We want to add a multi-rotor crop-spraying drone to our range, sold through farm-machinery dealers at about 300 a year. The buyer is a contractor or grower with small, wet or steep fields where a tractor can't go. It carries 25 litres (25 kg) of spray and puts out at least 4 litres a minute, with no unsprayed strip under the middle. It flies planned lines by satellite, follows the ground, sees obstacles ahead, and comes home if the radio link drops. At full load I want lift of at least 1.4 times its weight.

Dealers already stock and charge our 14-cell pack: 51.8 V, 20 Ah, 200 A (400 A in bursts), 8.2 kg, case 196 x 90 x 302 mm, contacts facing down under a head on its back. Please use it. One pack has to empty one tank and still come home with 30% left. The crew changes tank and pack together at each landing, without tools and without touching a wet hose. If the drone tips over, the tank stays on.

It works from a trailer deck, so keep it within 2.4 m each way with the blades turning. Packed for the road it must fit 1.6 x 1.0 m and stand no more than 0.75 m high. Two people lift it, so 35 kg at most with the pack in and the tank empty. Keep everything but the landing gear 75 mm clear of the stubble. It must take a full-load landing at 0.5 m/s, and I'd like it to survive a 10 cm drop. It gets sprayed with its own chemicals and hosed down every evening. Dealers do the repairs, so an arm, a motor or a leg has to come off with ordinary hand tools.

**Design reasoning**

**1. What 25 litres asks of the rotors**

The mass budget is 27.7 kg with the pack. An aluminium frame may overrun that by about 4 kg, so I size the lift for 31.8 + 25 = 56.8 kg. Four rotors then carry 56.8 x 9.81 / 4 = 139 N each in a hover.

An 840 mm folding propeller should give 139 N at 3,050 rpm for 5.9 N m, and 235 N at 4,000 rpm for 10.2 N m. The outrunner is rated 6.5 N m, 12 N m peak, so it drives the blades without gears. Two 6001 bearings carry the shaft. The lower one takes the thrust, and the upper one floats on a wave spring.

Six rotors would survive a dead motor. Two more drives add 2.3 kg in motor kits, controllers and blades alone, and two more arms to fold beside a body that already fills its sides. I take four, so a lost motor means a lost aircraft. So nobody may be under it. The flight controller holds it to 5 m/s and to 10 m above the ground, or 3 m while it sprays. Three rotors at full thrust push the empty aircraft with 2.26 times its weight, enough to carry it on for as long as they run, so the flight controller stops them as soon as one fails. I count that and their run-down as 0.3 s of full thrust, aimed the worst way, forward and up. From 3 m the aircraft is then 2.2 m on, flies at 9.5 m/s and comes down 1.05 s later, and its blades reach 1.3 m: 2.2 + 10.0 + 1.3 = 13.5 m. From 10 m it is 2.3 + 16.0 + 1.3 = 19.6 m. So a fence keeps spray lines, the way home and the landing spot 15 m clear of roads, houses and the waiting crew, and within 35 m of them the aircraft stays under 3 m. Beside a road or a house that costs a strip of up to 15 m at the field's edge. The buyer has yet to say whether that strip, and that risk to the aircraft, will do.

**2. A tank that hangs through the frame**

Rotor centres are 1,215 mm apart across and 1,235 mm fore and aft. The tank sits between them, so the trim hardly moves as it empties: 25 kg centred 30 mm ahead of the middle shifts the balance by 25 x 30 / 56.8 = 13 mm.

About 8 litres hang in a sump below the tank's floor, through an opening in the frame. Stacked on top, they would make the tank some 70 mm taller, use up most of the 0.75 m and make it easier to tip on a slope.

The pack stands upright behind the sump, under the tank's overhang. That overhang holds over a litre, and the tank takes only 25.3 litres in all. The price is that the pack comes out only after the tank. The crew changes both at each landing, so I accept it.

**3. Changing the tank with dry hands**

A dip tube draws from the sump and ends in an upright dry-break coupling under the tank's front floor. It mates as the tank drops in, and both halves shut as it lifts. A hose on the sump's outlet would be simpler, but someone would have to pull it off wet each time.

The tank stands on six rubber pads, two of them beside the coupling. A plastic sleeve centres the sump with at least 2 mm of play a side. Two 6 mm index plungers enter sockets on the tank's back.

**4. Two plates with the arms between them**

The frame is two 2 mm aluminium decks, 60 mm apart, tied by rails, blocks and tube clamps. An arm's bending becomes a push in one deck and a pull in the other: 235 N x 725 mm = 170 N m, over 62 mm, is 2.7 kN.

The arms are 40 x 1.5 mm tube. Taken at the fold, bending is at most 170,000 / 1,683 = 101 MPa, against about 276 MPa yield. The rear stub sees most at its clamp, 130 mm further in: 235 x 855 / 1,683 = 119 MPa. Holes near the roots lie in the side walls, where thrust stresses the tube least.

**5. Folds that cannot close in flight**

Plug-off arms would part a spray hose and a motor feed on every trip. I hinge them. The leads, and at the rear the hose too, run through a 28 mm bore with 4 mm rounded mouths; the front hoses enter their arms beyond the fold.

Each fold has an 8 mm pin and two captive M8 screws, 52 mm across from the pin, one above the tube and one below. If one is left loose, the other still stops the arm folding. Whether it and the pin then carry full thrust is still to be worked out. Thrust asks about 170,000 / (21.5 + 26) = 3.6 kN of the lower screw if the leaves stay rigid; the preload is 6 kN. Rear arms swing in 35 degrees first, then the front arms 110 degrees back. A ball snaps into a rubber socket and holds each folded arm.

**6. Motor pods cooled by their own wash**

Each pod is an aluminium casting with the motor on top and the potted speed controller on a machined pad beneath, so the casting sheds its heat into the downwash. Phase leads end in plugs, so motor and controller part without cutting.

**7. Spray without a gap in the middle**

Two nozzles under each rotor make eight tips of about 0.59 l/min at 3 bar: 4.7 l/min. Each fan reaches from 15 degrees past the vertical on its inner side to 65 degrees outward, so the fans overlap below. Two 5 l/min pumps feed them, one for each side. The stalks have a rubber section that yields to knocks.

**8. 171 amps beside a water tank**

A loaded hover takes about 171 A, within the pack's 200 A. A heavy-copper board shares it out inside a sealed box that hangs in the upper deck, with no hole in its floor. The flight controller, power module, hub, radio and receiver are bought sealed to IP67. So are the radars, camera and lamps, which the spray and the hose reach. The terrain radar looks down, and the obstacle radar looks forward under the lamp bar. On a lost link the pumps stop and the aircraft returns.

**9. Legs that clear the sump and the nozzles**

Four ribbed nylon legs splay outward. Flat ties join front and rear feet, and rubber soles grip the ground. Each rear leg also bolts under a cross member, which carries its splaying moment across to the other side.

**Making 300 a year**

- Decks, ties, lids, brackets: laser-cut aluminium, bent where needed.
- Tubes: sawn, and jig-drilled where they have holes. Clamps, hinge leaves, hubs: milled, as 300 sets do not pay for dies.
- Pods: gravity die cast, then machined, 1,200 a year.
- Motor bases, bells, shafts: turned.
- Legs, feet, covers, battery holder, power box: injection moulded, with draft and rounded inside corners.
- Tank: rotationally moulded HDPE, with turned HDPE fittings spin-welded on.
- Canopy: vacuum-formed ABS.
- Bought: motor kits, controllers, blades, pumps, nozzles, coupling, radars, avionics, bearings, screws.

**Assembly and service**

1. Lay the upper deck on its back with its bolts standing; add rails, blocks, clamps and stubs, then the lower deck.
2. Build motors, pods and stalks on the bench and clamp them to the arms.
3. Pin the arms on, draw leads and hoses through, tighten the locks, then the tube clamps.
4. Bolt on legs, feet, ties and pumps.
5. Fit the power box, avionics, tank sleeve, battery holder and canopy.
6. Fit propellers, then pack, then tank.

An arm leaves by its pin and two locks, once its leads and hose are unplugged and drawn out. A motor leaves by four screws, once the pod's cover and controller are off. A leg leaves by its own bolts and its foot's screw, while other bolts keep the frame closed.

**Check against the brief**

- 25 litres, 25 kg: 25.3 litres as drawn, but a tank moulded 1% small each way holds only 24.5, a miss. Its upper part must grow before release.
- 4 l/min: met by the tips' rating, 4.7. No strip in the middle: to be tested.
- Lift 1.4 times weight: 4 x 235 / 557 = 1.69; about 1.55 estimated on a sagging pack held to 380 A. To be tested.
- One pack a tank: 25 / 4.7 = 5.3 min at about 119 A average is 10.5 Ah, of 14 Ah above the 30% mark. To be tested with real transit distances.
- Pack fits: the 196 x 90 mm case does, with 0.4 mm a side. Its head, bumpers, ledges, latch notch and contacts are drawn on assumption and must be checked against a dealer's pack. Change without tools or wet hoses: met, by hand-pulled plungers and a dry-break coupling.
- Tank stays on: to be tested. Upside down, 27 kg puts 132 N on each pin, only 4.7 MPa in shear, but the pins hold just the tank's back; its front relies on the sump's fit in the sleeve. If that lets go, the front needs a latch of its own.
- 2.4 m: met, 2.06 x 2.08 m.
- Packed size: met, about 1.39 x 0.88 m and 0.65 m high.
- 35 kg: 31.8 kg estimated; to be weighed.
- 75 mm clear: 85 mm under the nozzles with the legs unloaded; they give a little under a full load, so to be tested.
- Landing at 0.5 m/s: to be tested.
- 10 cm drop: missed. A front leg should yield near 2,400 N, and the drop onto hard ground gives about 3,400 N. Before release, thicker, softer soles must take up the difference and still keep the feet from spreading, since a splayed leg yields sooner; how far they have to give is to be worked out and drop-tested, and they cost some packed height.
- Satellite lines, ground following, obstacles, return: equipment fitted; to be tested.
- Fence, and the stop of three rotors when one fails: to be tested before release; if the aircraft weighs only its 27.7 kg budget, which makes the 13.5 m 15.3, or the stop and run-down push for longer than I count, the fence must be wider.
- Chemicals and hosing: to be tested. The power box is sealed, and the pumps, radars, camera and lamps are IP67, but the motors are open and the battery socket seals only with a pack in. Before release they need coated windings and a hosing cap, and the blackened blade bolts and tank plunger pins a rustproof finish.
- Hand-tool repairs: met, with hex keys and spanners.
- 300 a year: the processes suit it; not costed.

Other weak spots: the rear fold's far edge may open by an estimated 0.14 mm at full thrust, so its lock screws' fatigue must be worked out; the tank has no baffles, and needs them if flights half full show it surging; and motor feeds have no fuses, since a blown one would bring the aircraft down. Before release, the pack's own fuse must therefore be shown to clear a shorted feed in time to keep the lead from catching fire; if it doesn't, a thicker lead will cost weight and room in the folds. The model has none of these changes yet: it still has the 25.3-litre tank, the thinner, harder soles, the blackened bolts and pins and the present motor leads, and no hosing cap.

design.py (build123d, millimetres) builds the pieces and their assembly, and ends with product, the parts list, where each made piece names the folder of its shop programs. Its other words: bodies: what moves as one, the first standing still; joins: how the copies of a body hold; joints: a tree, each at 0 in the pose drawn; stops: copies that meet at the end of a range; cables: drawn only; order: each copy with the way it comes from, and how far; show: about six seconds of the product at work; bends: pressed aside as the other moves; carries: the load of its use; yearly: how many are made in a year; spec: the ratings, loads, sizes and flows of such a product; drives: what moves each axis; tools: tool points with their payload; balances: it walks, flies, swims or balances; tolerances: datums, sizes and fits that matter, by piece. Part 1 of 5:

FILE: design.py
"""Crop-spraying quadcopter, 25 litre class. The nose points to -y; the origin is on the ground, midway between the rotors."""

import functools
import math

from build123d import *


BASE = (Align.CENTER, Align.CENTER, Align.MIN)
HANG = (Align.CENTER, Align.CENTER, Align.MAX)
CUT = Mode.SUBTRACT
PITCH = {3: 0.5, 4: 0.7, 5: 0.8, 6: 1.0, 8: 1.25, 10: 1.5, 12: 1.75}
CLEAR = {3: 3.4, 4: 4.5, 5: 5.5, 6: 6.6, 8: 8.5}
CLINCH_HOLE, CLINCH_HOLE_M3 = 5.4, 4.2
DRAFT, DEEP_DRAFT = 1.5, 0.6  # the second on deep walls that guide or enclose
NOTCH = 30  # in glass-filled mouldings, an inside corner that turns by more degrees than this is rounded

# Layout
ARM_Z = 360
MOTOR_X, MOTOR_Y = 607.5, 617.5
FRONT_SWEEP, REAR_SWEEP = 53, 34.5  # degrees off the fore-and-aft line
FRONT_REACH, REAR_REACH = 578, 725  # fold face to rotor shaft
FRONT_FOLD, REAR_FOLD = 110, 35  # both pairs swing toward the tail
ARMS = ["front right", "front left", "rear right", "rear left"]
ROTOR_ANGLES, ROTOR_HANDS = [56, 124, -24, 37], [-1, 1, 1, -1]  # +1 turns anticlockwise from above

DECK_T, DECK_GAP, DECK_R = 2, 60, 8
FLOOR_Z, ROOF_Z = ARM_Z - DECK_GAP / 2, ARM_Z + DECK_GAP / 2  # the decks' inner faces
BELLY_Z, TOP_Z = FLOOR_Z - DECK_T, ROOF_Z + DECK_T  # their outer faces
DECK_PLAN = [(45, -492), (112, -452), (151, -402), (157, -345), (152, -285), (188, -243), (154, -214), (154, -100), (142, -85), (142, -4), (190, 36), (152, 76), (152, 250)]
WELL_PLAN = [(69, -89), (113, -20), (113, 58), (103.5, 70), (103.5, 199)]  # opening for sump and battery
NOSE_WINDOW, METER_WINDOW, LOWER_WINDOW = (0, -462, 50, 22), (0, -155, 120, 22), (0, -254, 110, 34)  # x, y, width, length
HATCH, FEED_HOLE = (0, -274, 110, 22), (0, 212, 60, 16)  # cable ways in the upper deck
RAIL_L, RAIL_W, RAIL_WALL, RAIL_BOLTS, RAIL_AT, CROSS_AT = 220, 12, 4, (-100, -50, 6, 50, 98), (133, 122), (0, 239)
RAIL_OWN, RAIL_SHARED = (0, 2), (1, 3, 4)  # the bolts that close the frame alone, and those that also carry the rear leg
CROSS_L, CROSS_OWN, CROSS_SHARED, CROSS_END = 300, 50, 100, (126, 26, 36)  # the cross member runs over both rear legs' heels; its bolts from the middle; its end windows
BLOCK_L, BLOCK_BOLTS, BLOCK_AT = 80, (-31, 31), (142, -178)
SIDE_COVER, SIDE_SCREWS = (86, 58, 1.5), (42, 46)
LEG_BLOCK_AT, LEG_BLOCK_ARMS, LEG_BLOCK_W, LEG_BLOCK_TAP = (98, -337), (35, 30), 10, 12  # corner bolt, and the two others from it
LEAD_X, LEAD_LIFT, LEAD_D, CLIP = 119, 25, 11, (12, 11.2, 8)  # battery leads; a clip's base, bore and width
POSTS, POST_AF = [(36, -478), (108, -432)], 7
TAB_W, TAB_R, TAB_TOP, TAB_HOLE_Z = 18, 5, 418, 409  # canopy tabs of the upper deck
CANOPY_TABS = [(171.28, -292, -0.9), (165.45, -380, -8.7)]  # x and y at the screw, and the wall's heading there
PAD, PADS = (22, 36, 10), [(138, -178), (130, 47), (62, -114)]  # they hold the tank's floor 5 above the bolt heads; the inner pair bears it between sump and coupling
SUMP_PLAY, LINER_WALL, LINER_RIM, LINER_FLARE, LINER_EARS = 2, 2, (7.5, 4), 3, [(40, -97), (121, 0)]  # the seat that lines the well; its rim's reach and height
SUMP_BULGE, BULGE_X = 2.5, 34  # the play takes the moulding's 1%, 1.1 a side; front and back of the seat bow out further, as a full sump's walls do by 2
EAR_W, EAR_T = 14, 3

# Arms and folds
TUBE_D, TUBE_WALL = 40, 1.5
FRONT_STUB, REAR_STUB = 50, 160
CLAMP_L, CLAMP_W, CLAMP_GAP, CLAMP_BOLT, CLAMP_IN = 36, 60, 1, (10, 25), 24
LEAF_T, LEAF_D, LEAF_BORE, SPIGOT_D, SPIGOT_L, SPIGOT_SCREW = 12, 52, 28, 36.8, 45, 30
MOUTH_R, SPIGOT_MOUTH = 4, 2  # the leads bend over this radius as the arm folds, and slide over this chamfer
PIN_Y, PIN_D, KNUCKLE_R, TONGUE_H, FORK_GAP, PIN_LEAD = 34, 8, 10, 28, 30.3, 0.5
PIN_L, PIN_THREAD, PIN_WASHERS = 65, 11, [(8.4, 16, 1.6), (6.4, 12, 1.6)]  # an ISO 7379 shoulder screw
BUSH_D, BUSH_L, BUSH_FLANGE = 10, 10, (15, 1)
# Two captive screws lock each fold, one above the tube and one below, so the thrust's moment finds them far from its neutral axis; if one is left loose, the other still keeps the arm from folding
LOCK_HOLES, LOCK_R = [(-18, 21.5), (-18, -21.5)], 8  # y and z of the screws, and their lugs' radius
LOCK_LAND, LOCK_WASHER, INSERT = 2, (8.7, 13.5, 2), (10, 1.25, 12)  # the tapped land keeps a screw captive
LOCK_L, LOCK_THREAD, LOCK_WAIST = 25, 10, 6  # DIN 7964, M8, class 10.9: firm on a plain key, 12 to 20 N m, gives 6 kN at least and 770 of its 940 MPa at most
CATCH_BALL, CATCH_Y, CATCH_THREAD, CATCH_STUDS = 10, 41, 5, (6, 10)  # a ball stud on each arm; thread lengths of stud and socket
CATCH_D, CATCH_SEAT, CATCH_THROAT, CATCH_LIP, CATCH_LAND = 22, 22.5, 8.6, 7, 7  # its rubber socket holds the folded arm with 6 N m
HOSE_HOLE_D, FRONT_HOSE_AT, REAR_HOSE_AT = 16, 95, -70
MAST_AT, MAST_HOLE_AT, MAST_HOLE_D = 185, 10, 6

# Pods, from the tube's centre on the rotor's axis. Rows: height, then the right half of the plan
POD_ROWS = [(0, [(-76, 23), (-34, 43), (28, 45), (62, 26)]), (19, [(-66, 21), (-33, 41), (27, 43), (60, 24.5)]), (28, [(-46, 15), (-27, 35), (24, 38), (56, 21)])]
BELLY_ROWS = [POD_ROWS[0], (-36, [(-46, 15), (-24, 29), (20, 31), (48, 18)])]
POD_TOP, POD_WALL, POD_ROOF, POD_R, POD_STOCK = 28, 3, 4, 9, 1
SLEEVE_D, SLEEVE_END, TUBE_END, TWIST_SCREW = 48, -128, -58, -69
SLEEVE_FLARE = (-86, -62, 55)  # its upper half flares into the pod: from, to, and the diameter there
SLEEVE_BORE, SLEEVE_LEAD = 40.1, 1  # a slide fit on the drawn tube, so that the jaws have little to bend
SLIT, SLIT_SAW, SLIT_CENTRE = 2, 80, (-107, -50)  # the slit runs out on the saw's radius
RELIEF, RELIEF_AT, RELIEF_TOP = (8, 32), -78, -10  # it runs out in a round-ended cross slot, which frees the jaws from the pod's stiff body
LUG_L, LUG_W, LUG_Z, LUG_ROOT, LUG_SCREWS, LUG_SCREW_Z = 24, 22, -30, (42, -10), (-121, -108), -24  # the lugs' flanks run up into the sleeve's sides, to this width and height
LUG_SEAT, LUG_SPOT = 10, 8  # the screws lie close under the tube, on spot faces; at 1.5 N m each they grip it with 60 N m, and the casting bears 100 MPa at most
BELLY_WALL, BELLY_SCREWS, BOSS_D = 2.2, [(-24, 31), (28, 31)], 10.4
ESC, ESC_X, ESC_Z, ESC_SCREWS = (74, 40, 20), 5, 19, (-26, 36)
HEAT_PAD_W, SPOT_D = 44, 12  # the controller lies in thermal paste on a milled pad, so the pod sheds its heat into the rotor's wash
LENS_ROWS, LENS_Z, LENS_WALL, LENS_SCREW = [(36, 47, 10.5), (70, 29, 9.5), (72, 26, 8.5)], 11, 1.8, 17  # x, half width, half height
POD_WAY, BELLY_HOSE_D, LAMP_BOARD = 32, 13, (22, 10, 3)
BELLY_FILLET = 1.5  # the radius at the cover's floor
BELLY_VENTS, BELLY_VENT = (25, 31, 37), (3, 18)  # they cool the controller and drain the pod

# Motors, from the same origin
PILOT_D, PILOT_Z, MOTOR_PCD = 34, 25, 52
PHASE_HOLE_D, PHASE_ANGLES, PHASE_LEAD = 8, (67, 90, 113), 5.5  # a hole on the screws' circle for each 10 AWG phase lead; its plug passes before the slit sleeve goes in
PHASE_PLUG, BULLET, PLUG_AT = (7.5, 14), (5.5, 10), (-8, -10.5)  # a plug's grip and pin; y and z of the controller's sockets, below the pod's rim, where fingers reach them
BASE_D, BASE_TOP, DISC_D, DISC_T, VENT_D, VENT_PCD = 62, 35, 108, 2, 14, 84
POST_D, STEP_D, POST_TOP = 35.95, 42, 62
BEARING, BEARING_Z, RING_D, SHOULDER_D = (12, 28, 8), (26, 54), 17.1, 24  # 6001-2RS, C3 clearance
SEAT_D, SLIDE_D, JOURNAL_D = 27.985, 28.02, 12.005  # N7 for the lower bearing, which takes the thrust; G7 for the upper, which floats; k5
PRELOAD = (23, 27.6, 0.3, 1.4)  # the wave spring under the upper outer ring: bore, outside, sheet and working height
STATOR_D, STATOR_Z, STACK, SLOTS, POLES, AIR_GAP = 108, 41, 20, 36, 42, 0.5
BELL_D, BELL_BORE, BELL_Z, MAGNET_Z, BELL_ROOF, BELL_RIM, BELL_CROWN, BELL_TOP = 120, 117, 37, (40, 62), 71, 73, 76, 79
BELL_SLOTS, SLOT_Z, SLOT_H, SLOT_CUTTER, SLOT_DEPTH = 16, 64, 3, 40, 3.6
SHAFT_HEAD, SHAFT_TIGHT, SHAFT_TAP, RETAINER = (18, 4), 0.03, 14, (17, 2)

# Propellers
HUB_D, HUB_PCD, HUB_T, HUB_W, HUB_TOP, HUB_WAIST, PIVOT_R = 44, 30, 9, 21, 93, 24, 36
ROOT_D, ROOT_T, ROOT_PAD, WASHER, YOKE_T = 28, 10, (44, 20), (8.2, 20, 1), 4  # the root runs out along the blade as a round-nosed pad: its reach and width
BOLT_L, WAVE_WASHER, WAVE_GAP = 20, (8.4, 16, 0.5), 0.7  # an ISO 7379 shoulder screw on a DIN 137 washer
YOKE_Z = HUB_TOP + ROOT_T + 2 * WASHER[2]
BOLT_SINK = BOLT_L - WAVE_GAP - YOKE_T - (YOKE_Z - HUB_TOP)
BLADE_Z = HUB_TOP + WASHER[2] + ROOT_T / 2
BLADE_ROWS = [(12, 11, 22, 0, 9), (34, 16, 40, 11, 9), (76, 18, 74, 19, 8), (170, 16, 60, 15, 6), (290, 13, 43, 11, 4), (378, 11, 30, 9, 2.6), (384, 7, 22, 9, 2)]  # span, leading edge, chord, pitch, thickness
CAMBER = 0.05  # of the chord: 139 N at 3,050 rpm and 5.9 N m, 235 N at 4,000 rpm and 10.2 N m

# Spray stalks, from the pod's origin. Steps: diameter, lower end
STALK_TOP, STALK_STEPS, STALK_SCREW = -36, [(36, -54), (24, -96), (17, -120)], 11
STALK_BORE, FLEX_BORE, BARB, VALVE_BORE = 10, 14, (14.6, 15.8, 14), 6  # a barb's neck, crest and length
VALVE_Z, BAYONET_Z, FORK_Z, NOZZLE_SPLAY = -156, -186, -226, 45
FAN, FAN_TWIST = (60, 20), 10  # an off-centre fan's edges, inward and outward of its tip's axis; the twist lets the sheets of one fork pass each other

# Antenna clamps. Rows: height, length along the tube, width, corner radius
MAST_ROWS, MAST_WALL, MAST_BOLT, MAST_SEAT = [(0.5, 35, 68, 6), (7, 34.6, 67, 6), (44, 33, 33, 16), (58, 31, 31, 15)], 2.5, 27, 4.5
MAST_DRAIN, MAST_DRAIN_AT = (7, 3), 11  # a slot drains the lower half beside the whip; on the upper half the positioning antenna covers it

# Canopy. Rows: y, crown height, ridge edge height, ridge foot height, shoulder x and height, side x and height
CANOPY_ROWS = [(-195, 540, 533, 498, 158, 478, 170, 461), (-260, 536, 529, 497, 159, 479, 171, 462), (-330, 523, 515, 490, 157, 471, 170, 452),
               (-400, 497, 486, 468, 150, 447, 163, 426), (-450, 467, 449, 436, 138, 414, 151, 393), (-500, 421, 392, 380, 125, 356, 137, 335),
               (-552, 352, 312, 301, 112, 282, 121, 262)]
RIDGE_X, RIDGE_FOOT_X, CANOPY_WALL, CANOPY_DRAFT = 85, 104, 2, 3
CREASE = 0.36  # the ridge has fallen by this share halfway to its edge, which leaves a crease on the centre line
HEM_Z, WING_Y, NAPE_Y, NOTCH_X, NOTCH_R = 325, -209, -261, 103, 6
SILL_Z, SILL_AT, SILL_CUTTER = 398, (200, -374), 125  # the sill ends on the trimming cutter's radius
NOSE_Y, CHEEK, JOWL, FASCIA_LEAN = -537, (56, -529), (170, -466), 6
CHIN_Y, CHIN_LEAN = -545, 33
SCOOP_X, SCOOP_SLOPES, SCOOP_ROWS = 37, (-0.55, 1.2), [(-372, 507.5, 0), (-408, 489.5, 11), (-450, 461.5, 8), (-490, 423.5, 5), (-528, 375, 0)]  # y, the inner edge's height, and the width to the bottom
HEADLAMP, HEADLAMP_T, GLUE_LINE = [(2, 20), (30, 16), (92, 20), (94, 50), (60, 60), (36, 57)], 2, 0.08  # on the cheek, from its inner edge and the hem

TANK_WALL, TANK_R, TANK_BLEND, TANK_HOLLOW, TANK_Z, TANK_BACK = 3, 12, 5, 18, TOP_Z + PAD[2], 88
OUTLET_Z, OUTLET_D, OUTLET_L, DRAIN_D = 125, 40, 16, 24
# The pumps draw through a dip tube and an upright coupling under the tank's front floor; it mates as the tank drops in, and both halves shut as it is lifted
SPOUT_Y, SPOUT_D, SPOUT_L, SPOUT_BORE, SPOUT_HOLE, SPOUT_WAY, DIP_TOP = -115, 24, 14, 14, 20, 42, 450  # its spigot, its holes in tank and upper deck, and the dip tube's crest
VALVE_NUT, VALVE_NECK, VALVE_NOSE = (32, -6), (20, -18), (14, -36)  # diameter and lower end, from the spigot's end
RECEIVER, RECEIVER_FLANGE, FUNNEL, OVERTRAVEL = (26, 38), (54, 26, 3), (34, 26, 6), 4  # the frame's half; its funnel's outside, mouth and depth
SHOULDER_SIDE = [(-203, TANK_Z), (TANK_BACK, TANK_Z), (TANK_BACK, 532), (10, 560), (-140, 560), (-203, 538)]
SHOULDER_PLAN = [(166, -203), (171, -112), (163, -88), (161, 40), (151, TANK_BACK)]  # it steps in behind the front cheeks
SHOULDER_FRONT = [(173, TANK_Z), (173, 542), (96, 568)]
SPINE_SIDE = [(-255, TANK_Z + 4), (70, TANK_Z + 4), (70, 468), (206, 468), (206, 526), (30, 570), (-190, 570), (-255, 560)]
SPINE_PLAN = [(97, -255), (99, -200), (104, 70), (76, 206)]
SPINE_FRONT = [(110, TANK_Z), (110, 548), (92, 574)]
SUMP_SIDE = [(-81, 430), (-81, 146), (-62, OUTLET_Z), (62, OUTLET_Z), (81, 146), (81, 430)]
SUMP_PLAN = [(68, -81), (108, -18), (108, 56), (86, 81)]
SUMP_FRONT = [(40, OUTLET_Z), (112, 156), (112, 430)]
HANDLE_SIDE, HANDLE_W, HANDLE_R = [(-244, 545), (-176, 627), (-2, 627), (-2, 545)], 36, 8
GRIP_Y, GRIP_Z, GRIP_L, GRIP_H = -101, 584, 120, 52  # 40 clear over the spine, for a gloved hand
NECK_AT, NECK_TILT, COLLAR_D, COLLAR_L, NECK_D, NECK_L, NECK_PITCH, MOUTH_D = (0, 48, 602), 30, 134, 85, 120, 14, 3, 100
CAP_D, CAP_WALL, CAP_LIFT, CAP_RIBS, GASKET = 126, 3, 3, 12, (107, 116.6, 5)
PORT_D, PORT_SQUEEZE, PORT_DROP, PORT_TURN = 8, 1.2, 16, 12  # the collar's two ports: below its face, and degrees ahead of its sides
GASKET_SQUEEZE, NECK_HOLE, DRAIN_HOLE, OUTLET_PITCH, CAP_CORE, COLLAR_FOOT, COLLAR_R = 1.5, 108, 32, 2, 116.6, 535, 5  # the sponge gasket shuts under 90 N
TANK_LIFT = 340
KEEPER_AT, KEEPER, KEEPER_HOLE, KEEPER_GAP = (122, 429), (28, 11), (18, 9), 2.5  # x and z of the two sockets that the tank's latches enter
KEEPER_PILOT, KEEPER_LEAD, PLUNGER_Z = 10, 0.5, 425  # a pin lies low in its socket: it finds it 4.5 to either side, and lets the tank rise 2
PLUNGER_D, PLUNGER_PITCH, PLUNGER_THREAD, PLUNGER_PIN, PLUNGER_TRAVEL = 12, 1.5, 20, 6, 9  # the tank's two index plungers
PLUNGER_AF, PLUNGER_HEX, PLUNGER_KNOB, PLUNGER_KNOBH = 14, 7, 25, 24
LATCH_POST, POST_SCREW, POST_TAP = (18, 43), 5, 12  # a plunger's post: width and height; its two screws from the middle

# Battery: 14 cells, 20 Ah
BATTERY, BATTERY_Y, BATTERY_Z, BUMPER, BUMPER_Z = (196, 90, 302), 146, 152, (16, 3, 36), (144, 408)
HEAD_W, HEAD_Y, HEAD_Z, SOCKET, SOCKET_Y, SOCKET_SCREW = 140, 224, 412, (76, 20, 18), 212, 45
BLADE, BLADE_X, POTTING = (14, 4, 29), 20, 7  # a blade's foot and its lead's insulation are potted this far above the deck
TOWERS, TOWER, TOWER_PLAY, SOCKET_SEAL = [(BLADE_X, 20), (0, 10), (-BLADE_X, 20)], (10, 6), 0.6, (68, 16, 3)  # each pole and the data pins stand on a tower in a seal of their own: x and width; depth and height
DATA_PINS, DATA_PIN, DATA_LEAD = 2, (1.5, 7), 4  # four pins, so far from the middle each way, for the pack's CAN bus
SENSOR, SENSOR_X = (16, 26, 44), 70  # the current sensor round the plus lead
POCKET, POCKET_R, BAY, HOLDER_WALL, HOLDER_H, LATCH_Z = (199.4, 97.4), 3.7, (141.4, 224.7), 3, 38, 422  # the pocket at its foot; the bay takes the pack's head: its width and rear face
HOLDER_FLARE, HOLDER_COLLAR, HOLDER_SKIRT, HOLDER_EARS = (2, 6), 4, 2, [(112, 135), (112, 187)]
SCUPPER = (52, 9)  # both rear corners of the bay are open at the deck, from this x outward and so high: it holds no water at any tilt
HOLDER_FILLET, GUIDE_FILLET, GUIDE_RAMP = 1, 0.6, 10  # the radii in its outer corners and at the roots of its guide ribs; the height of their ramps
BUTTRESSES, BUTTRESS_T = (-22, 0, 22), 2.4  # ribs under the pack's ledges
GUIDE_X, GUIDE_W, GUIDE_PLAY, BUMPER_LEAD, BUTTON = 76, 1, 0.4, 2.5, (40, 16)  # ribs that guide the pack's case; its main switch's place and size
LATCH_BOSS, LATCH_THREAD, LATCH_PIN, LATCH_TRAVEL, LATCH_RAMP = (14, 15.3), 15, 4, 4, (3.4, 4.5)
LEDGE, BATTERY_LIFT = (214, 56, 8), 305  # the pack stands on the holder's rim by two ledges

# Legs. Rows: height, inner and outer x, front and rear y
FRONT_LEG = [(BELLY_Z, 88, 146, -350, -282), (202, 130, 181, -456, -404), (180, 137, 186, -460, -414), (18, 171, 205, -420, -394)]
REAR_LEG = [(BELLY_Z, 112, 150, 140, 248), (118, 178, 216, 350, 396), (96, 185, 222, 361, 398), (18, 210, 244, 329, 361)]
SKIRT = [(BELLY_Z, 112, 147, -28, 200), (312, 117, 150, -4, 200), (296, 122, 151, 8, 220)]  # the rear leg's root, along the sump
LEG_WALL, LEG_FLANGE, LEG_BEVEL, LEG_RIB = 3, 4, 9, 2.4
LEG_FILLET, FRONT_WEDGE_R, REAR_WEDGE_R = LEG_WALL / 2, 0.5, 1  # in the corners of every cell; less where a cell ends in a wedge under the flange, which would leave a lump
LEG_ROOT, LEG_PAD = 5, 6  # the root flange at its inner bolts, and the pad on its draft at the outer ones
LEG_INSERT, NUT_WAY = (8, 14, 1.5), 11  # a headed insert's body, head and head's height: it bears on the deck, so no bolt is tightened on plastic
SKIRT_BEAD = (16, 132, 303, 308)  # its ends and edges
SKIRT_ROOM, SKIRT_CELLS = [(BELLY_Z, 112, 147, -24, 220), (296, 122, 151, 15, 220)], 4  # the rows that its hollow follows; its last cell opens into the leg's first
GUSSET, GUSSET_RIB = [(BELLY_Z, 90, 222), (150, 171, 352)], 229.5  # a rear leg's back wall runs in under the cross member: height, inner x and where it begins; the rib beside its bolt
FRONT_RIBS, REAR_RIBS = (286, 235, 202, 180, 136, 78), (262, 215, 165, 118, 96, 56)  # heights of the level ribs; one lies at each crease of a knee
FRONT_BRACES = [((-319, 328), (-319, 286)), ((-374, 286), (-374, 235)), ((-412, 235), (-412, 202)), ((-444, 180), (-418, 136)), ((-434, 136), (-410, 78))]  # ribs across the cells, from y and z to y and z
REAR_BRACES = [((54, 328), (54, 298)), ((90, 328), (90, 298)), ((147, 328), (147, 298)), ((190, 328), (190, 277)), ((207, 328), (207, 262)), ((274, 262), (274, 215)), ((311, 215), (311, 165)),
               ((348, 165), (348, 118))]
LEG_BLOCK_BOLTS = [(0, 0), (LEG_BLOCK_ARMS[0], 0), (0, LEG_BLOCK_ARMS[1])]
FRONT_LEG_BOLTS = [(LEG_BLOCK_AT[0] + x, LEG_BLOCK_AT[1] + y) for x, y in LEG_BLOCK_BOLTS]
FOOT, FOOT_WALL, FOOT_AT, TOE = (52, 56, 18), 3, [(188, -400), (227, 340)], 7
SOLE_PROUD, SOLE_HOLE = 3, (20, 25)  # a rubber block fills each foot; its grip keeps the legs from splaying
TIE_W, TIE_T = 24, 2

# Pumps and what hangs under the lower deck
PUMP_Y, PUMP_Z, PLATE_X, PLATE, PLATE_R, NECK_W, BRACKET_BOLTS = -200, 237, 72, (162, 130), 8, 64, (42, 22)
PUMP, PUMP_DROP, PUMP_FEET = (123, 76, 52), 6, (24, 31)  # length, height, depth
COVER_ROWS = [(0, 154, -61, 62, 26), (58, 140, -52, 41, 18), (78, 112, -40, 16, 14)]  # stand-off, width, lower and upper edge, corner radius
COVER_WALL, COVER_SCREWS, OUTLETS = 2, (74, 58), (30, -22)
OUTLET_BOSS, OUTLET_TOP, OUTLET_THREAD = 16, 79, (9.73, 0.907, 6)  # G1/8 ports; they stand through the cover, so the elbows seal on the pump
PLATE_PORT, PLATE_LEAD = (26, -6, 20), (-44, 32, 12)
SUCTION_D, PUSH_IN = 12, (18, 16)  # the suction tube, and the outside and depth of the push-in socket at each of its ends
SHEET_T, BEND_R = 2, 2
RADAR, RADAR_AT, RADAR_SCREWS = (140, 28, 84), (-254, 165), (184, 200)  # it hangs low enough to look under the lamp bar, up to 18 degrees
ALTIMETER, ALTIMETER_Y, ALTIMETER_SCREWS, ALTIMETER_RIBS = (96, 112, 46), -357, (36, 48), (16, 23, 30)
STAY_X, STAY_Y, STAY_FOOT, METER, METER_SCREW = 62, (-136, -90), 212, (52, 26, 104), 21
STAY_EDGE, EDGING = -86, (5, 7, 2)  # rubber edging where the stay meets the sump: width, depth and back
BAR_Y, BAR_Z, BAR_DEPTH, BAR_W, HANGER_W, APRON_Z, HANGER_BOLT = -450, 260, 32, 212, 128, 234, (48, -432)
CAMERA, CAMERA_Z, CAMERA_SCREW, LAMP, LAMP_AT, LUG_X, APRON_HOLE = (116, 38, 38), 299, 40, (31, 24), (90, 243), 54, (19, 252)

# Power box and avionics. A module's size, then its place
BOX, BOX_Y, BOX_Z, BOX_WALL, BOX_R = (148, 132), -372, 335, 2.5, 6  # the sealed box of the power board; it hangs in the upper deck
BOX_FILLET, BOX_PLAY = BOX_WALL / 2, 1  # the radius at its floor and posts; its play in the deck, which the radius under its rim fills
BOX_RIM, BOX_RIM_T, BOX_SCREWS, GROOVE, LID_GASKET = 12.5, 4, [(82, 45), (45, 74)], (-1, 3, 2), (3.4, 3)  # the groove's flanks from the wall's outside, and its depth
ENTRY, ENTRY_FLANGE = (132, 18, 6), (3, 4)  # the window for the leads: width, height and corner; the seal's reach and thickness inside it
ENTRY_LIP, ENTRY_SQUEEZE = (3, 2), 1.5  # the reach and thickness of its lip outside the wall; what the window squeezes it by, a side
BOARD, BOARD_Y, BOARD_Z, BOARD_HOLES, BOARD_INSERT = (140, 84, 2), -392, 345, [(64, -36), (64, 10), (0, 14), (-64, 10), (-64, -36)], (4, 5)
MODULES = {"Flight controller": ((50, 74, 20), (0, -372)), "Power module": ((40, 54, 16), (-53, -380)), "Satellite receiver": ((40, 54, 16), (53, -380)),
           "CAN hub": ((56, 62, 18), (117, -377)), "Radio": ((56, 62, 18), (-117, -377))}
ON_LID = ["Flight controller", "Power module", "Satellite receiver"]
BOARD_PLUGS = {"plus": (13, 31), "minus": (-13, 31), "motors": [(36, 31), (-36, 31), (58, 31), (-58, 31)], "fused": [(47, -34), (-47, -34), (0, -34)]}
TERMINAL_PINS, TERMINAL_HOLE = [(2.54 * (i - 2.5), 2.54 * (k - 2.5)) for i in range(6) for k in range(6)], 1.5
TERMINAL, MOTOR_SOCKET, FUSED_SOCKET_H = (16, 16, 14), (19, 20, 12), 10  # behind each, 40 is free for the lug or plug and its stroke
MOTOR_LEAD, FUSED_LEAD = 9, 4
DAMPER_T, PORT_PITCH, PORT_H = 5, 9, 3


def sin(degrees):
    return math.sin(math.radians(degrees))


def cos(degrees):
    return math.cos(math.radians(degrees))


def tan(degrees):
    return math.tan(math.radians(degrees))


def level(z):
    return Plane.XY.offset(z)


def across(y):
    """The upright plane at y, with x to the right and z up."""
    return Plane.XZ.offset(-y)


def beside(x, y):
    """The plane that looks out of a tube's side at x; y is its distance from the axis, and its sign the side."""
    return Plane((x, y, 0), x_dir=(1, 0, 0), z_dir=(0, y, 0))


def both(half):
    """An outline that is symmetric about x = 0, from its right half."""
    return [*half, *((-x, y) for x, y in reversed(half))]


def abreast(half):
    """An outline that is symmetric about y = 0."""
    return [*half, *((x, -y) for x, y in reversed(half))]


def square(x, y):
    return [(x, y), (-x, y), (-x, -y), (x, -y)]


def ring(pcd, count, start=45):
    return [(pcd / 2 * cos(start + 360 / count * k), pcd / 2 * sin(start + 360 / count * k)) for k in range(count)]


def outline(points, plane=Plane.XY, inset=0, r=0):
    """A polygon, moved in by inset, with corners of radius r."""
    area = sum(a[0] * b[1] - a[1] * b[0] for a, b in zip(points, [*points[1:], points[0]]))
    with BuildSketch(plane) as sketch:
        Polygon(*(points if area > 0 else points[::-1]), align=None)
        if inset:
            offset(amount=-inset, kind=Kind.INTERSECTION)
        if r:
            fillet(sketch.vertices(), r)
    return sketch.sketch


def rounded(plane, width, length, r, at=(0, 0)):
    with BuildSketch(plane) as sketch:
        with Locations(at):
            RectangleRounded(width, length, r)
    return sketch.sketch


def turned(points):
    """A body of revolution about z, from its (radius, z) outline."""
    section = outline(points, Plane.XZ)
    with BuildPart() as part:
        revolve(section, Axis.Z)
    return part.part


def drill(points, d, depth, plane=Plane.XY):
    """Drilled holes that enter at the plane and run against its normal."""
    with BuildPart() as holes:
        with Locations(plane):
            with Locations(*points):
                Cylinder(d / 2, depth, align=HANG)
    return holes.part


def taper(points, d, depth, plane=Plane.XY, angle=DRAFT):
    """Bosses or core pins: d across at the plane, narrowing along its normal."""
    with BuildPart() as pins:
        with Locations(plane):
            with Locations(*points):
                Cone(d / 2, d / 2 - depth * tan(angle), depth, align=BASE)
    return pins.part


def bent(points, plane, t, r):
    """The section of a bent sheet, about its middle line."""
    with BuildSketch(plane) as sketch:
        with BuildLine():
            FilletPolyline(*points, radius=r + t / 2)
        trace(line_width=t)
    return sketch.sketch


def creases(solid, least=5.7):
    """The edges where two faces meet in an inside corner, which turns by so many degrees at least."""
    sides = {}
    for face in solid.faces():
        for edge in face.edges():
            sides.setdefault(edge, []).append(face)
    normals = {edge: [face.normal_at(edge @ 0.5) for face in faces] for edge, faces in sides.items() if len(faces) == 2 and edge.length > 0.01}
    return [edge for edge, (a, b) in normals.items() if a.dot(b) < cos(least) and solid.is_inside(edge @ 0.5 + (a - b).normalized() * 0.1)]


def thread(d, start, end, male=False, pitch=None):
    return {"male": male, "d": d, "pitch": pitch or PITCH[d], "from": list(start), "to": list(end)}


SIDES = (1, -1)
HEADINGS = [FRONT_SWEEP - 90, -90 - FRONT_SWEEP, 90 - REAR_SWEEP, 90 + REAR_SWEEP]
REACHES = [FRONT_REACH, FRONT_REACH, REAR_REACH, REAR_REACH]
STUBS = [FRONT_STUB, FRONT_STUB, REAR_STUB, REAR_STUB]
SHAFTS = [Pos(side * MOTOR_X, y, ARM_Z) for y in (-MOTOR_Y, MOTOR_Y) for side in SIDES]
PODS = [shaft * Rot(0, 0, heading) for shaft, heading in zip(SHAFTS, HEADINGS)]
FOLDS = [pod * Pos(-reach, 0, 0) for pod, reach in zip(PODS, REACHES)]
LEAVES = [fold * Rot(180 * (k % 2), 0, 0) for k, fold in enumerate(FOLDS)]  # the left hinges are the right ones, upside down
CLAMPS = [fold * Pos(-LEAF_T - stub + CLAMP_IN, 0, 0) for fold, stub in zip(FOLDS, STUBS)]
ROTORS = [shaft * Rot(0, 0, angle) for shaft, angle in zip(SHAFTS, ROTOR_ANGLES)]
RAILS = [Pos(side * RAIL_AT[0], RAIL_AT[1], ARM_Z) * Rot(0, 0, 90) for side in SIDES]
BLOCKS = [Pos(side * BLOCK_AT[0], BLOCK_AT[1], ARM_Z) * Rot(0, 90 - 90 * side, 0) * Rot(0, 0, 90) for side in SIDES]
LEG_BLOCKS = [Pos(side * LEG_BLOCK_AT[0], LEG_BLOCK_AT[1], ARM_Z) * Rot(0, 90 - 90 * side, 0) for side in SIDES]
TIE_SKEW = math.degrees(math.atan2(FOOT_AT[1][0] - FOOT_AT[0][0], FOOT_AT[1][1] - FOOT_AT[0][1]))
TIE_SPAN = math.dist(*FOOT_AT) + 2 * TOE
FEET = [Pos(side * x, y, 0) * Rot(0, 0, turn - side * TIE_SKEW) for (x, y), turn in zip(FOOT_AT, (0, 180)) for side in SIDES]
NECK = Plane(NECK_AT, x_dir=(1, 0, 0), z_dir=(0, sin(NECK_TILT), cos(NECK_TILT)))
PORTS = [NECK.location * Plane((side * COLLAR_D / 2 * cos(PORT_TURN), -COLLAR_D / 2 * sin(PORT_TURN), -PORT_DROP), x_dir=(0, 0, 1), z_dir=(side * cos(PORT_TURN), -sin(PORT_TURN), 0)).location for side in SIDES]
DRAIN, SPOUT = (Plane(at, x_dir=(1, 0, 0), z_dir=(0, 0, -1)) for at in ((0, 0, OUTLET_Z), (0, SPOUT_Y, TANK_Z)))
KEEPERS = [Plane((x, TANK_BACK, z), z_dir=(0, 1, 0)) for x, z in both([KEEPER_AT])]
PLATES = [Plane((side * PLATE_X, PUMP_Y, PUMP_Z), x_dir=(0, side, 0), z_dir=(side, 0, 0)) for side in SIDES]
TABS = [Plane((side * x, y, TAB_HOLE_Z), x_dir=(-sin(turn), side * cos(turn), 0), z_dir=(side * cos(turn) * cos(CANOPY_DRAFT), sin(turn) * cos(CANOPY_DRAFT), sin(CANOPY_DRAFT)))
        for x, y, turn in CANOPY_TABS for side in SIDES]


def spot(place, x=0, y=0, z=0):
    """Where a point of a placed piece lies."""
    return tuple(round(v, 4) for v in (place * Pos(x, y, z)).position)


PIN_HOLES = [spot(leaf, 0, PIN_Y)[:2] for leaf in LEAVES]
CLAMP_HOLES = [spot(clamp, *at)[:2] for clamp in CLAMPS for at in square(*CLAMP_BOLT)]
RAIL_HOLES, RAIL_LEG_BOLTS = ([spot(RAILS[0], RAIL_BOLTS[k])[:2] for k in picks] for picks in (RAIL_OWN, RAIL_SHARED))
CROSS_BOLTS = [-CROSS_SHARED, -CROSS_OWN, CROSS_OWN, CROSS_SHARED]
REAR_LEG_BOLTS = [(CROSS_SHARED, CROSS_AT[1]), *RAIL_LEG_BOLTS]
LEG_HOLES = both(FRONT_LEG_BOLTS + REAR_LEG_BOLTS)
FRAME_HOLES = both([*RAIL_HOLES, (CROSS_OWN, CROSS_AT[1])]) + [spot(block, x)[:2] for block in BLOCKS for x in BLOCK_BOLTS]
LEG_BLOCK_SCREWS = [(x / 2, y / 2) for x, y in LEG_BLOCK_BOLTS[1:]]
BLOCK_HOLES = both([spot(LEG_BLOCKS[0], *at)[:2] for at in LEG_BLOCK_SCREWS])
CAUGHT = [spot(LEAVES[k] * Pos(0, PIN_Y) * Rot(0, 0, angle), LEAF_T + SPIGOT_SCREW, CATCH_Y - PIN_Y) for k, angle in ((0, FRONT_FOLD), (2, REAR_FOLD))]  # the folded arms' balls
BLOCK_CATCH, RAIL_CATCH = CAUGHT[0][1] - BLOCK_AT[1], CAUGHT[1][1] - RAIL_AT[1]
PHASE_HOLES = [(MOTOR_PCD / 2 * cos(angle), MOTOR_PCD / 2 * sin(angle)) for angle in PHASE_ANGLES]
BRACKET_HOLES = [(x, PUMP_Y + y) for x, y in square(*BRACKET_BOLTS)]
HANGER_HOLES = both([HANGER_BOLT])
LID_HOLES = [(x, BOX_Y + y) for at in BOX_SCREWS for x, y in square(*at)]
LID_Z, FEED_Z, SLEEVE_FOOT = TOP_Z + BOX_RIM_T, FLOOR_Z + LEAD_LIFT, BELLY_Z - 2
POST_Y = TANK_BACK + KEEPER[1] + KEEPER_GAP + PLUNGER_THREAD / 2
POST_HOLES = both([(KEEPER_AT[0], POST_Y + y) for y in (-POST_SCREW, POST_SCREW)])
ENTRY_LEADS = [*((BOARD_PLUGS[pole][0], LEAD_D) for pole in ("plus", "minus")), *((x, MOTOR_LEAD) for x, y in BOARD_PLUGS["motors"]), *((x, FUSED_LEAD) for x, y in BOARD_PLUGS["fused"])]
ALTIMETER_HOLES = [(x, ALTIMETER_Y + y) for x, y in square(*ALTIMETER_SCREWS)]
METER_HOLES = both([(METER_SCREW, SPOUT_Y)])
SOCKET_HOLES = both([(SOCKET_SCREW, SOCKET_Y)])
DECK_NUTS = both(HOLDER_EARS) + SOCKET_HOLES + both(LINER_EARS) + LID_HOLES


# ---------------------------------------------------------------- frame

def deck_plan(z, *windows):
    """What both decks share: outline, well, windows and the holes of the through bolts."""
    rim, well = outline(both(DECK_PLAN), r=DECK_R), outline(both(WELL_PLAN), r=DECK_R)
    with BuildSketch(level(z)) as plan:
        add(rim)
        add(well, mode=CUT)
        for x, y, width, length in (NOSE_WINDOW, *windows):
            with Locations((x, y)):
                RectangleRounded(width, length, DECK_R, mode=CUT)
        for holes, d in ((PIN_HOLES, PIN_D + 0.2), (CLAMP_HOLES + both(POSTS), CLEAR[4]), (FRAME_HOLES + LEG_HOLES, CLEAR[5])):
            with Locations(*holes):
                Circle(d / 2, mode=CUT)
    return plan.sketch


def make_lower_deck():
    plan = deck_plan(BELLY_Z, METER_WINDOW, LOWER_WINDOW)
    with BuildPart() as part:
        extrude(plan, DECK_T)
        add(drill(BRACKET_HOLES + HANGER_HOLES + METER_HOLES + ALTIMETER_HOLES, CLEAR[4], DECK_T, level(FLOOR_Z)), mode=CUT)
        add(drill([(0, SPOUT_Y)], SUCTION_D + 1, DECK_T, level(FLOOR_Z)), mode=CUT)
    return part.part


def canopy_tab(seat):
    """A tongue of the upper deck, bent up to lie inside the canopy's wall."""
    out = Vector(seat.z_dir.X, seat.z_dir.Y).normalized()
    plane = Plane((seat.origin.X, seat.origin.Y, 0), x_dir=out, z_dir=out.cross(Vector(0, 0, 1)))
    middle = lambda z: (-DECK_T / 2 / cos(CANOPY_DRAFT) - (z - TAB_HOLE_Z) * tan(CANOPY_DRAFT), z)
    section = bent([(-35, ROOF_Z + DECK_T / 2), middle(ROOF_Z + DECK_T / 2), middle(TAB_TOP)], plane, DECK_T, TAB_R)
    with BuildPart() as tab:
        extrude(section, TAB_W / 2, both=True)
        add(drill([(0, 0)], CLINCH_HOLE, DECK_T + 1, seat), mode=CUT)
    return tab.part


def make_upper_deck():
    plan, tabs = deck_plan(ROOF_Z), [canopy_tab(seat) for seat in TABS]
    with BuildPart() as part:
        extrude(plan, DECK_T)
        add(tabs)
        with BuildSketch(level(ROOF_Z)):
            for x, y, width, length in (HATCH, FEED_HOLE, (0, BOX_Y, BOX[0] + 2 * BOX_PLAY, BOX[1] + 2 * BOX_PLAY)):
                with Locations((x, y)):
                    RectangleRounded(width, length, 6)
        extrude(amount=DECK_T, mode=CUT)
        for holes, d in ((DECK_NUTS, CLINCH_HOLE), (BLOCK_HOLES + POST_HOLES, CLEAR[4]), ([(0, SPOUT_Y)], SPOUT_WAY)):
            add(drill(holes, d, DECK_T, level(TOP_Z)), mode=CUT)
    return part.part


def windows(bolts, pillar, catch):
    """Middle and length of the windows between a rail's bolts; one is shorter, to leave metal for the arm's catch."""
    spans = [(catch + CATCH_LAND if a < catch < b else a + pillar / 2, b - pillar / 2) for a, b in zip(bolts, bolts[1:])]
    return [((a + b) / 2, b - a) for a, b in spans]


def make_rail():
    with BuildPart() as part:
        with BuildSketch(Plane.XZ):
            Rectangle(RAIL_L, DECK_GAP)
            for x, length in windows(RAIL_BOLTS, 10, RAIL_CATCH):
                with Locations((x, 0)):
                    RectangleRounded(length, DECK_GAP - 2 * RAIL_WALL, 8, mode=CUT)
        extrude(amount=RAIL_W / 2, both=True)
        add(drill([(x, 0) for x in RAIL_BOLTS], CLEAR[5], DECK_GAP, level(DECK_GAP / 2)), mode=CUT)
        add(drill([(RAIL_CATCH, 0)], CATCH_THREAD, RAIL_W, across(-RAIL_W / 2)), mode=CUT)
    return part.part


def make_cross_member():
    """It ties the rear legs together: each pulls on its outer bolt and presses its heel under its end."""
    end_x, *end = CROSS_END
    with BuildPart() as part:
        with BuildSketch(Plane.XZ):
            Rectangle(CROSS_L, DECK_GAP)
            for x, length in windows(sorted([0, *CROSS_BOLTS]), 10, CROSS_L):
                with Locations((x, 0)):
                    RectangleRounded(length, DECK_GAP - 2 * RAIL_WALL, 8, mode=CUT)
            with Locations(*both([(end_x, 0)])):
                RectangleRounded(*end, 8, mode=CUT)
        extrude(amount=RAIL_W / 2, both=True)
        add(drill([(x, 0) for x in CROSS_BOLTS], CLEAR[5], DECK_GAP, level(DECK_GAP / 2)), mode=CUT)
    return part.part


def make_side_block():
    with BuildPart() as part:
        with BuildSketch(Plane.XZ):
            Rectangle(BLOCK_L, DECK_GAP)
            for x, length in windows(BLOCK_BOLTS, 10, BLOCK_CATCH):
                with Locations((x, 0)):
                    RectangleRounded(length, SIDE_SCREWS[1] - 10, 8, mode=CUT)
        extrude(amount=RAIL_W / 2, both=True)
        add(drill([(x, 0) for x in BLOCK_BOLTS], CLEAR[5], DECK_GAP, level(DECK_GAP / 2)), mode=CUT)
        add(drill(square(SIDE_SCREWS[0] / 2, SIDE_SCREWS[1] / 2), 3, RAIL_W, across(-RAIL_W / 2)), mode=CUT)
        add(drill([(BLOCK_CATCH, 0)], CATCH_THREAD, RAIL_W, across(-RAIL_W / 2)), mode=CUT)
    return part.part


def make_leg_block():
    """An angle between the decks over a front leg; it hands the leg's splaying moment to both of them."""
    half, (wide, long) = LEG_BLOCK_W / 2, LEG_BLOCK_ARMS
    plan = outline([(-half, -half), (wide + half, -half), (wide + half, half), (half, half), (half, long + half), (-half, long + half)])
    with BuildPart() as part:
        extrude(plan, DECK_GAP / 2, both=True)
        add(drill(LEG_BLOCK_BOLTS, CLEAR[5], DECK_GAP, level(DECK_GAP / 2)), mode=CUT)
        for z in (DECK_GAP / 2, LEG_BLOCK_TAP - DECK_GAP / 2):  # tapped at both ends, as the left block stands upside down
            add(drill(LEG_BLOCK_SCREWS, 4, LEG_BLOCK_TAP, level(z)), mode=CUT)
    return part.part

def make_side_cover():
    with BuildPart() as part:
        with BuildSketch():
            RectangleRounded(*SIDE_COVER[:2], 3)
            with GridLocations(*SIDE_SCREWS, 2, 2):
                Circle(CLEAR[3] / 2, mode=CUT)
            with Locations((BLOCK_CATCH, 0)):
                Circle(CLEAR[CATCH_THREAD] / 2, mode=CUT)
        extrude(amount=SIDE_COVER[2])
    return part.part


def make_tube_clamp():
    """Half of a clamp; the bolts through both decks draw the halves onto the stub."""
    with BuildPart() as part:
        with BuildSketch(Plane.YZ):
            with Locations((0, CLAMP_GAP / 2)):
                Rectangle(CLAMP_W, (DECK_GAP - CLAMP_GAP) / 2, align=(Align.CENTER, Align.MIN))
            Circle(TUBE_D / 2, mode=CUT)
        extrude(amount=CLAMP_L / 2, both=True)
        with BuildSketch(level(DECK_GAP / 2)):
            RectangleRounded(CLAMP_L - 8, 2 * CLAMP_BOLT[1] - 12, 5)
        extrude(amount=-6, mode=CUT)
        add(drill(square(*CLAMP_BOLT), CLEAR[4], DECK_GAP / 2, level(DECK_GAP / 2)), mode=CUT)
    return part.part


def make_tank_pad():
    with BuildPart() as part:
        extrude(rounded(Plane.XY, *PAD[:2], 5), PAD[2])
    return part.part


def make_damper():
    with BuildPart() as part:
        extrude(rounded(Plane.XY, *MODULES["Flight controller"][0][:2], 4), DAMPER_T)
    return part.part


def make_board():
    with BuildPart() as part:
        with BuildSketch():
            RectangleRounded(*BOARD[:2], 4)
            with Locations(*BOARD_HOLES):
                Circle(1.6, mode=CUT)
            with Locations(BOARD_PLUGS["plus"], BOARD_PLUGS["minus"]):
                with Locations(*TERMINAL_PINS):
                    Circle(TERMINAL_HOLE / 2, mode=CUT)
        extrude(amount=BOARD[2])
    return part.part


def box_plan(z, grow):
    """The power box's outline, moved out by grow."""
    return rounded(level(z), BOX[0] + 2 * grow, BOX[1] + 2 * grow, BOX_R + grow)


def drafted(plan, low, high, grow, at):
    """A wall's body between two heights: it is plan, moved out by grow, at the height at, and widens upward."""
    sections = [plan(z, grow + (z - at) * tan(DEEP_DRAFT)) for z in (low, high)]
    with BuildPart() as part:
        loft(sections)
    return part.part


def box_room():
    return drafted(box_plan, BOX_Z + BOX_WALL, LID_Z, -BOX_WALL, TOP_Z)


ENTRY_SEAT = Plane((0, BOX[1] / 2 - BOX_WALL - (TOP_Z - FEED_Z) * tan(DEEP_DRAFT), FEED_Z), x_dir=(1, 0, 0), z_dir=(0, -cos(DEEP_DRAFT), sin(DEEP_DRAFT)))


def make_power_box():
    """A tub that hangs by its rim in the upper deck and lifts out under the canopy; no hole goes through its floor."""
    posts, floor = [(x, BOARD_Y - BOX_Y + y) for x, y in BOARD_HOLES], BOX_Z + BOX_WALL
    with BuildPart() as part:
        add(drafted(box_plan, BOX_Z, TOP_Z, 0, TOP_Z))
        fillet(part.faces().sort_by(Axis.Z)[0].edges(), BOX_FILLET + BOX_WALL)
        extrude(box_plan(TOP_Z, BOX_RIM), BOX_RIM_T, taper=DRAFT)
        fillet(creases(part.part, NOTCH), BOX_PLAY)
        add(box_room(), mode=CUT)
        add(taper(posts, 2 * BOARD_INSERT[0] + 0.4, BOARD_Z - floor, level(floor)))
        fillet(creases(part.part, NOTCH), BOX_FILLET)
        extrude(box_plan(LID_Z, GROOVE[1]) - box_plan(LID_Z, GROOVE[0]), -GROOVE[2], mode=CUT)
        add(drill(posts, BOARD_INSERT[0], BOARD_Z - floor, level(BOARD_Z)), mode=CUT)
        extrude(rounded(across(BOX[1] / 2), *ENTRY, (0, FEED_Z)), BOX_WALL + 1, mode=CUT)
        add(drill([(x, y - BOX_Y) for x, y in LID_HOLES], CLEAR[4], BOX_RIM_T, level(LID_Z)), mode=CUT)
    return part.part


def make_box_lid():
    with BuildPart() as part:
        extrude(box_plan(0, BOX_RIM), SHEET_T)
        add(drill([(x, y - BOX_Y) for x, y in LID_HOLES], CLEAR[4], SHEET_T, level(SHEET_T)), mode=CUT)
    return part.part


def make_lid_gasket():
    middle, (width, height) = sum(GROOVE[:2]) / 2, LID_GASKET
    with BuildPart() as part:
        extrude(box_plan(0, middle + width / 2) - box_plan(0, middle - width / 2), height)
    return part.part


def sump_plan(z, grow):
    """The outline of a full sump, moved out by grow."""
    half = [(BULGE_X, SUMP_PLAN[0][1] - SUMP_BULGE), *SUMP_PLAN, (BULGE_X, SUMP_PLAN[-1][1] + SUMP_BULGE)]
    return outline(both(half), level(z), -grow, TANK_R + grow)


def make_tank_seat():
    """A sleeve through both decks: it centres the sump and keeps it off their edges."""
    top = TOP_Z + LINER_RIM[1]
    with BuildPart() as part:
        add(drafted(sump_plan, SLEEVE_FOOT, TOP_Z, SUMP_PLAY + LINER_WALL, SLEEVE_FOOT))
        extrude(sump_plan(TOP_Z, LINER_RIM[0]), LINER_RIM[1], taper=DRAFT)
        with BuildSketch(level(TOP_Z)):
            for x, y in both(LINER_EARS):
                SlotCenterPoint((0.9 * x, 0.9 * y), (x, y), EAR_W)
        extrude(amount=EAR_T)
        add(drafted(sump_plan, SLEEVE_FOOT, top, SUMP_PLAY, SLEEVE_FOOT), mode=CUT)
        loft([sump_plan(top - 2 * LINER_FLARE, SUMP_PLAY), sump_plan(top, SUMP_PLAY + LINER_FLARE + 0.6)], mode=CUT)
        add(drill(both(LINER_EARS), CLEAR[4], EAR_T, level(TOP_Z + EAR_T)), mode=CUT)
    return part.part


def make_latch_post():
    """It stands on the upper deck and holds a plunger that pins the tank; drawn back and given a quarter turn, the pin stays out."""
    with BuildPart() as part:
        Box(LATCH_POST[0], PLUNGER_THREAD, LATCH_POST[1], align=BASE)
        add(drill([(0, PLUNGER_Z - TOP_Z)], PLUNGER_D, PLUNGER_THREAD, across(-PLUNGER_THREAD / 2)), mode=CUT)
        add(drill(abreast([(0, POST_SCREW)]), 4, POST_TAP, level(POST_TAP)), mode=CUT)
    return part.part


HOLDER, HOLDER_FOOT = Pos(0, BATTERY_Y, TOP_Z), SLEEVE_FOOT - TOP_Z
LATCH_SEAT = Plane((0, BAY[1] + LATCH_BOSS[1] - BATTERY_Y, LATCH_Z - TOP_Z), z_dir=(0, 1, 0))


def pocket_plan(z, grow):
    """The battery's pocket, moved out by grow."""
    return rounded(level(z), POCKET[0] + 2 * grow, POCKET[1] + 2 * grow, POCKET_R + grow)


def guide_ribs():
    """The pack's case slides on their crests, which have no draft, between its bumpers."""
    seats = [(Plane((x, 0, 0), x_dir=(0, side, 0)), 1) for side in SIDES for x in (GUIDE_X, -GUIDE_X)] + [(Plane((0, 0, 0), x_dir=(side, 0, 0)), 0) for side in SIDES]
    with BuildPart() as part:
        for seat, k in seats:
            crest, wall = BATTERY[k] / 2 + GUIDE_PLAY, POCKET[k] / 2 + 1.5
            rows = [(z, GUIDE_W / 2 + (HOLDER_H - HOLDER_FLARE[1] - z) * tan(DEEP_DRAFT)) for z in (HOLDER_FOOT, HOLDER_H)]
            loft([outline(abreast([(crest, half), (wall, half)]), seat.offset(z)) for z, half in rows])
    return part.part


def battery_pocket():
    """The room for the pack: ribs with rounded roots stand in it, and a funnel ramps their tops and flares the rim."""
    (flare, flare_h), ribs = HOLDER_FLARE, guide_ribs()
    crests = rounded(level(HOLDER_H - flare_h - GUIDE_RAMP), *(size + 2 * GUIDE_PLAY - 0.2 for size in BATTERY[:2]), POCKET_R)
    with BuildPart() as part:
        add(drafted(pocket_plan, HOLDER_FOOT, HOLDER_H, 0, HOLDER_FOOT))
        add(ribs, mode=CUT)
        roots = [edge for edge in part.edges(Select.NEW) if edge.length > HOLDER_H]
        fillet(roots, GUIDE_FILLET)
        loft([crests, pocket_plan(HOLDER_H - flare_h, 1.2), pocket_plan(HOLDER_H, 1 + flare)], ruled=True)
    return part.part


def scuppers():
    """The openings that drain the bay onto the deck."""
    (inner, height), front = SCUPPER, POCKET[1] / 2 + HOLDER_COLLAR + 1.5
    with BuildPart() as part:
        with BuildSketch():
            with Locations(*both([(inner + 15, front + 15)])):
                Rectangle(30, 30)
        extrude(amount=height, taper=2 * DRAFT)
    return part.part


@functools.cache
def holder_moulding():
    """A flared collar on a skirt that reaches down through both decks, with a drained bay for the pack's head and a boss for its latch."""
    back, opening = BAY[1] - BATTERY_Y, -HOLDER_FOOT * tan(DEEP_DRAFT)
    ears, pocket = [(x, y - BATTERY_Y) for x, y in both(HOLDER_EARS)], battery_pocket()
    collar = extrude(pocket_plan(0, opening + HOLDER_COLLAR), HOLDER_H, taper=DEEP_DRAFT)
    bay = extrude(rounded(Plane.XY, BAY[0], back, 2, (0, back / 2)), HOLDER_H, taper=-DEEP_DRAFT) - collar.split(level(HEAD_Z - TOP_Z - 1), Keep.BOTTOM)
    with BuildPart() as part:
        add([drafted(pocket_plan, HOLDER_FOOT, 0, HOLDER_SKIRT, HOLDER_FOOT), collar])
        extrude(rounded(Plane.XY, BAY[0] + 2 * HOLDER_WALL, back + HOLDER_WALL, 5, (0, (back + HOLDER_WALL) / 2)), HOLDER_H, taper=DEEP_DRAFT)
        extrude(rounded(Plane.XY, 2 * ears[0][0] + EAR_W, ears[1][1] - ears[0][1] + EAR_W, 5, (0, (ears[0][1] + ears[1][1]) / 2)), EAR_T)
        with BuildSketch():
            with Locations(*((0, y) for y in BUTTRESSES)):
                Rectangle(LEDGE[0] + 1, BUTTRESS_T)
        extrude(amount=HOLDER_H, taper=DEEP_DRAFT)
        fillet(creases(part.part, NOTCH), HOLDER_FILLET)
        add(taper([(0, 0)], LATCH_BOSS[0] + 0.8, LATCH_BOSS[1] - 1, LATCH_SEAT.offset(1 - LATCH_BOSS[1])))
        add([pocket, bay, scuppers()], mode=CUT)
        add(drill(ears, CLEAR[4], EAR_T, level(EAR_T)), mode=CUT)
    return part.part


def make_battery_holder():
    moulding = holder_moulding()
    with BuildPart() as part:
        add(moulding)
        add(drill([(0, 0)], 8, LATCH_BOSS[1] + 1, LATCH_SEAT), mode=CUT)
    return part.part


# ---------------------------------------------------------------- folds and tubes

def leaf_outline(knuckle_h, knuckle_y):
    """A leaf as seen along the tube: the ring, the lock screws' lugs, which run into it on tangents, and the land toward the pin."""
    r, (y, z) = LEAF_D / 2, LOCK_HOLES[0]
    slant = math.degrees(math.atan2(z, y) - math.acos((r - LOCK_R) / math.hypot(y, z)))
    lug = [(y + LOCK_R * cos(slant), z + LOCK_R * sin(slant)), (y - LOCK_R, z)]
    land = [(PIN_Y - KNUCKLE_R, knuckle_h / 2), (0, r / sin(slant))] if knuckle_h > LEAF_D else [(r / 2, knuckle_h / 2), (r * cos(slant), r * sin(slant))]
    with BuildSketch() as sketch:
        add(outline(abreast([(knuckle_y, knuckle_h / 2), *land, *lug])))
        with Locations(*LOCK_HOLES):
            Circle(LOCK_R)
        if knuckle_h > LEAF_D:
            fillet([v for v in sketch.vertices() if abs(v.X) < 0.01], r)
        else:
            add(Circle(r, mode=Mode.PRIVATE).split(Plane.YZ.offset(r * cos(slant))))
            fillet([v for v in sketch.vertices() if abs(math.hypot(v.X, v.Y) - r) < 0.01 and abs(abs(v.Y) - knuckle_h / 2) < 0.01], 6.5)
    return sketch.sketch


def leaf_blank(way, knuckle_h, screw):
    """Flange, knuckle and spigot on the side `way` of the fold face."""
    section = Plane.YZ * leaf_outline(knuckle_h, PIN_Y + KNUCKLE_R)
    with BuildPart() as part:
        extrude(section, LEAF_T, dir=(way, 0, 0))
        with BuildSketch():
            with Locations((0, PIN_Y)):
                Circle(KNUCKLE_R)
        extrude(amount=knuckle_h / 2, both=True)
        with BuildSketch(Plane.YZ.offset(way * LEAF_T)):
            Circle(SPIGOT_D / 2)
        extrude(amount=way * SPIGOT_L)
        chamfer(part.faces().sort_by(Axis.X)[-(way > 0)].edges(), 1)
        with BuildSketch(Plane.YZ):
            Circle(LEAF_BORE / 2)
        extrude(amount=LEAF_T + SPIGOT_L, both=True, mode=CUT)
        mouths = part.edges().filter_by(GeomType.CIRCLE).filter_by(lambda e: abs(e.radius - LEAF_BORE / 2) < 0.01).sort_by(Axis.X, reverse=way < 0)
        chamfer(mouths[-1], SPIGOT_MOUTH)
        fillet(mouths[0], MOUTH_R)
        add(drill([(0, 0)], screw, SPIGOT_D / 2, beside(way * (LEAF_T + SPIGOT_SCREW), SPIGOT_D / 2)), mode=CUT)
    return part.part


def make_fixed_leaf():
    blank = leaf_blank(-1, DECK_GAP, 4)
    with BuildPart() as part:
        add(blank)
        with Locations((0, PIN_Y - KNUCKLE_R - 0.5, 0)):
            Box(4 * LEAF_T, 3 * KNUCKLE_R, FORK_GAP, align=(Align.CENTER, Align.MIN, Align.CENTER), mode=CUT)
        add(drill([(0, PIN_Y)], PIN_D, DECK_GAP, level(DECK_GAP / 2)), mode=CUT)
        add(drill(LOCK_HOLES, INSERT[0], LEAF_T, Plane.YZ), mode=CUT)
    return part.part


def make_moving_leaf():
    blank = leaf_blank(1, TONGUE_H, CATCH_THREAD)
    with BuildPart() as part:
        add(blank)
        add(drill([(0, PIN_Y)], BUSH_D, TONGUE_H, level(TONGUE_H / 2)), mode=CUT)
        add(drill(LOCK_HOLES, 8, LEAF_T, Plane.YZ.offset(LEAF_T)), mode=CUT)
        add(drill(LOCK_HOLES, CLEAR[8], LEAF_T - LOCK_LAND, Plane.YZ.offset(LEAF_T - LOCK_LAND)), mode=CUT)
    return part.part


PIN_SIDE, LOCK_SIDE, UNDERSIDE, TOPSIDE = (0, 1, 0), (0, -1, 0), (0, 0, -1), (0, 0, 1)


def tube(start, end, holes):
    """A tube along x, with holes (x, diameter, walls); a wall is named by the way that it faces."""
    with BuildPart() as part:
        with BuildSketch(Plane.YZ.offset(start)):
            Circle(TUBE_D / 2)
            Circle(TUBE_D / 2 - TUBE_WALL, mode=CUT)
        extrude(amount=end - start)
        for x, d, walls in holes:
            for wall in walls:
                with Locations(Plane((x, 0, 0), z_dir=wall)):
                    Cylinder(d / 2, TUBE_D, align=BASE, mode=CUT)
    return part.part


def arm_holes(reach):
    """For the ball stud, and for the pod's twist screw, which takes either wall as the left tubes lie upside down."""
    return [(LEAF_T + SPIGOT_SCREW, CLEAR[CATCH_THREAD], [PIN_SIDE]), (reach + TWIST_SCREW, CLEAR[4], [UNDERSIDE, TOPSIDE])]
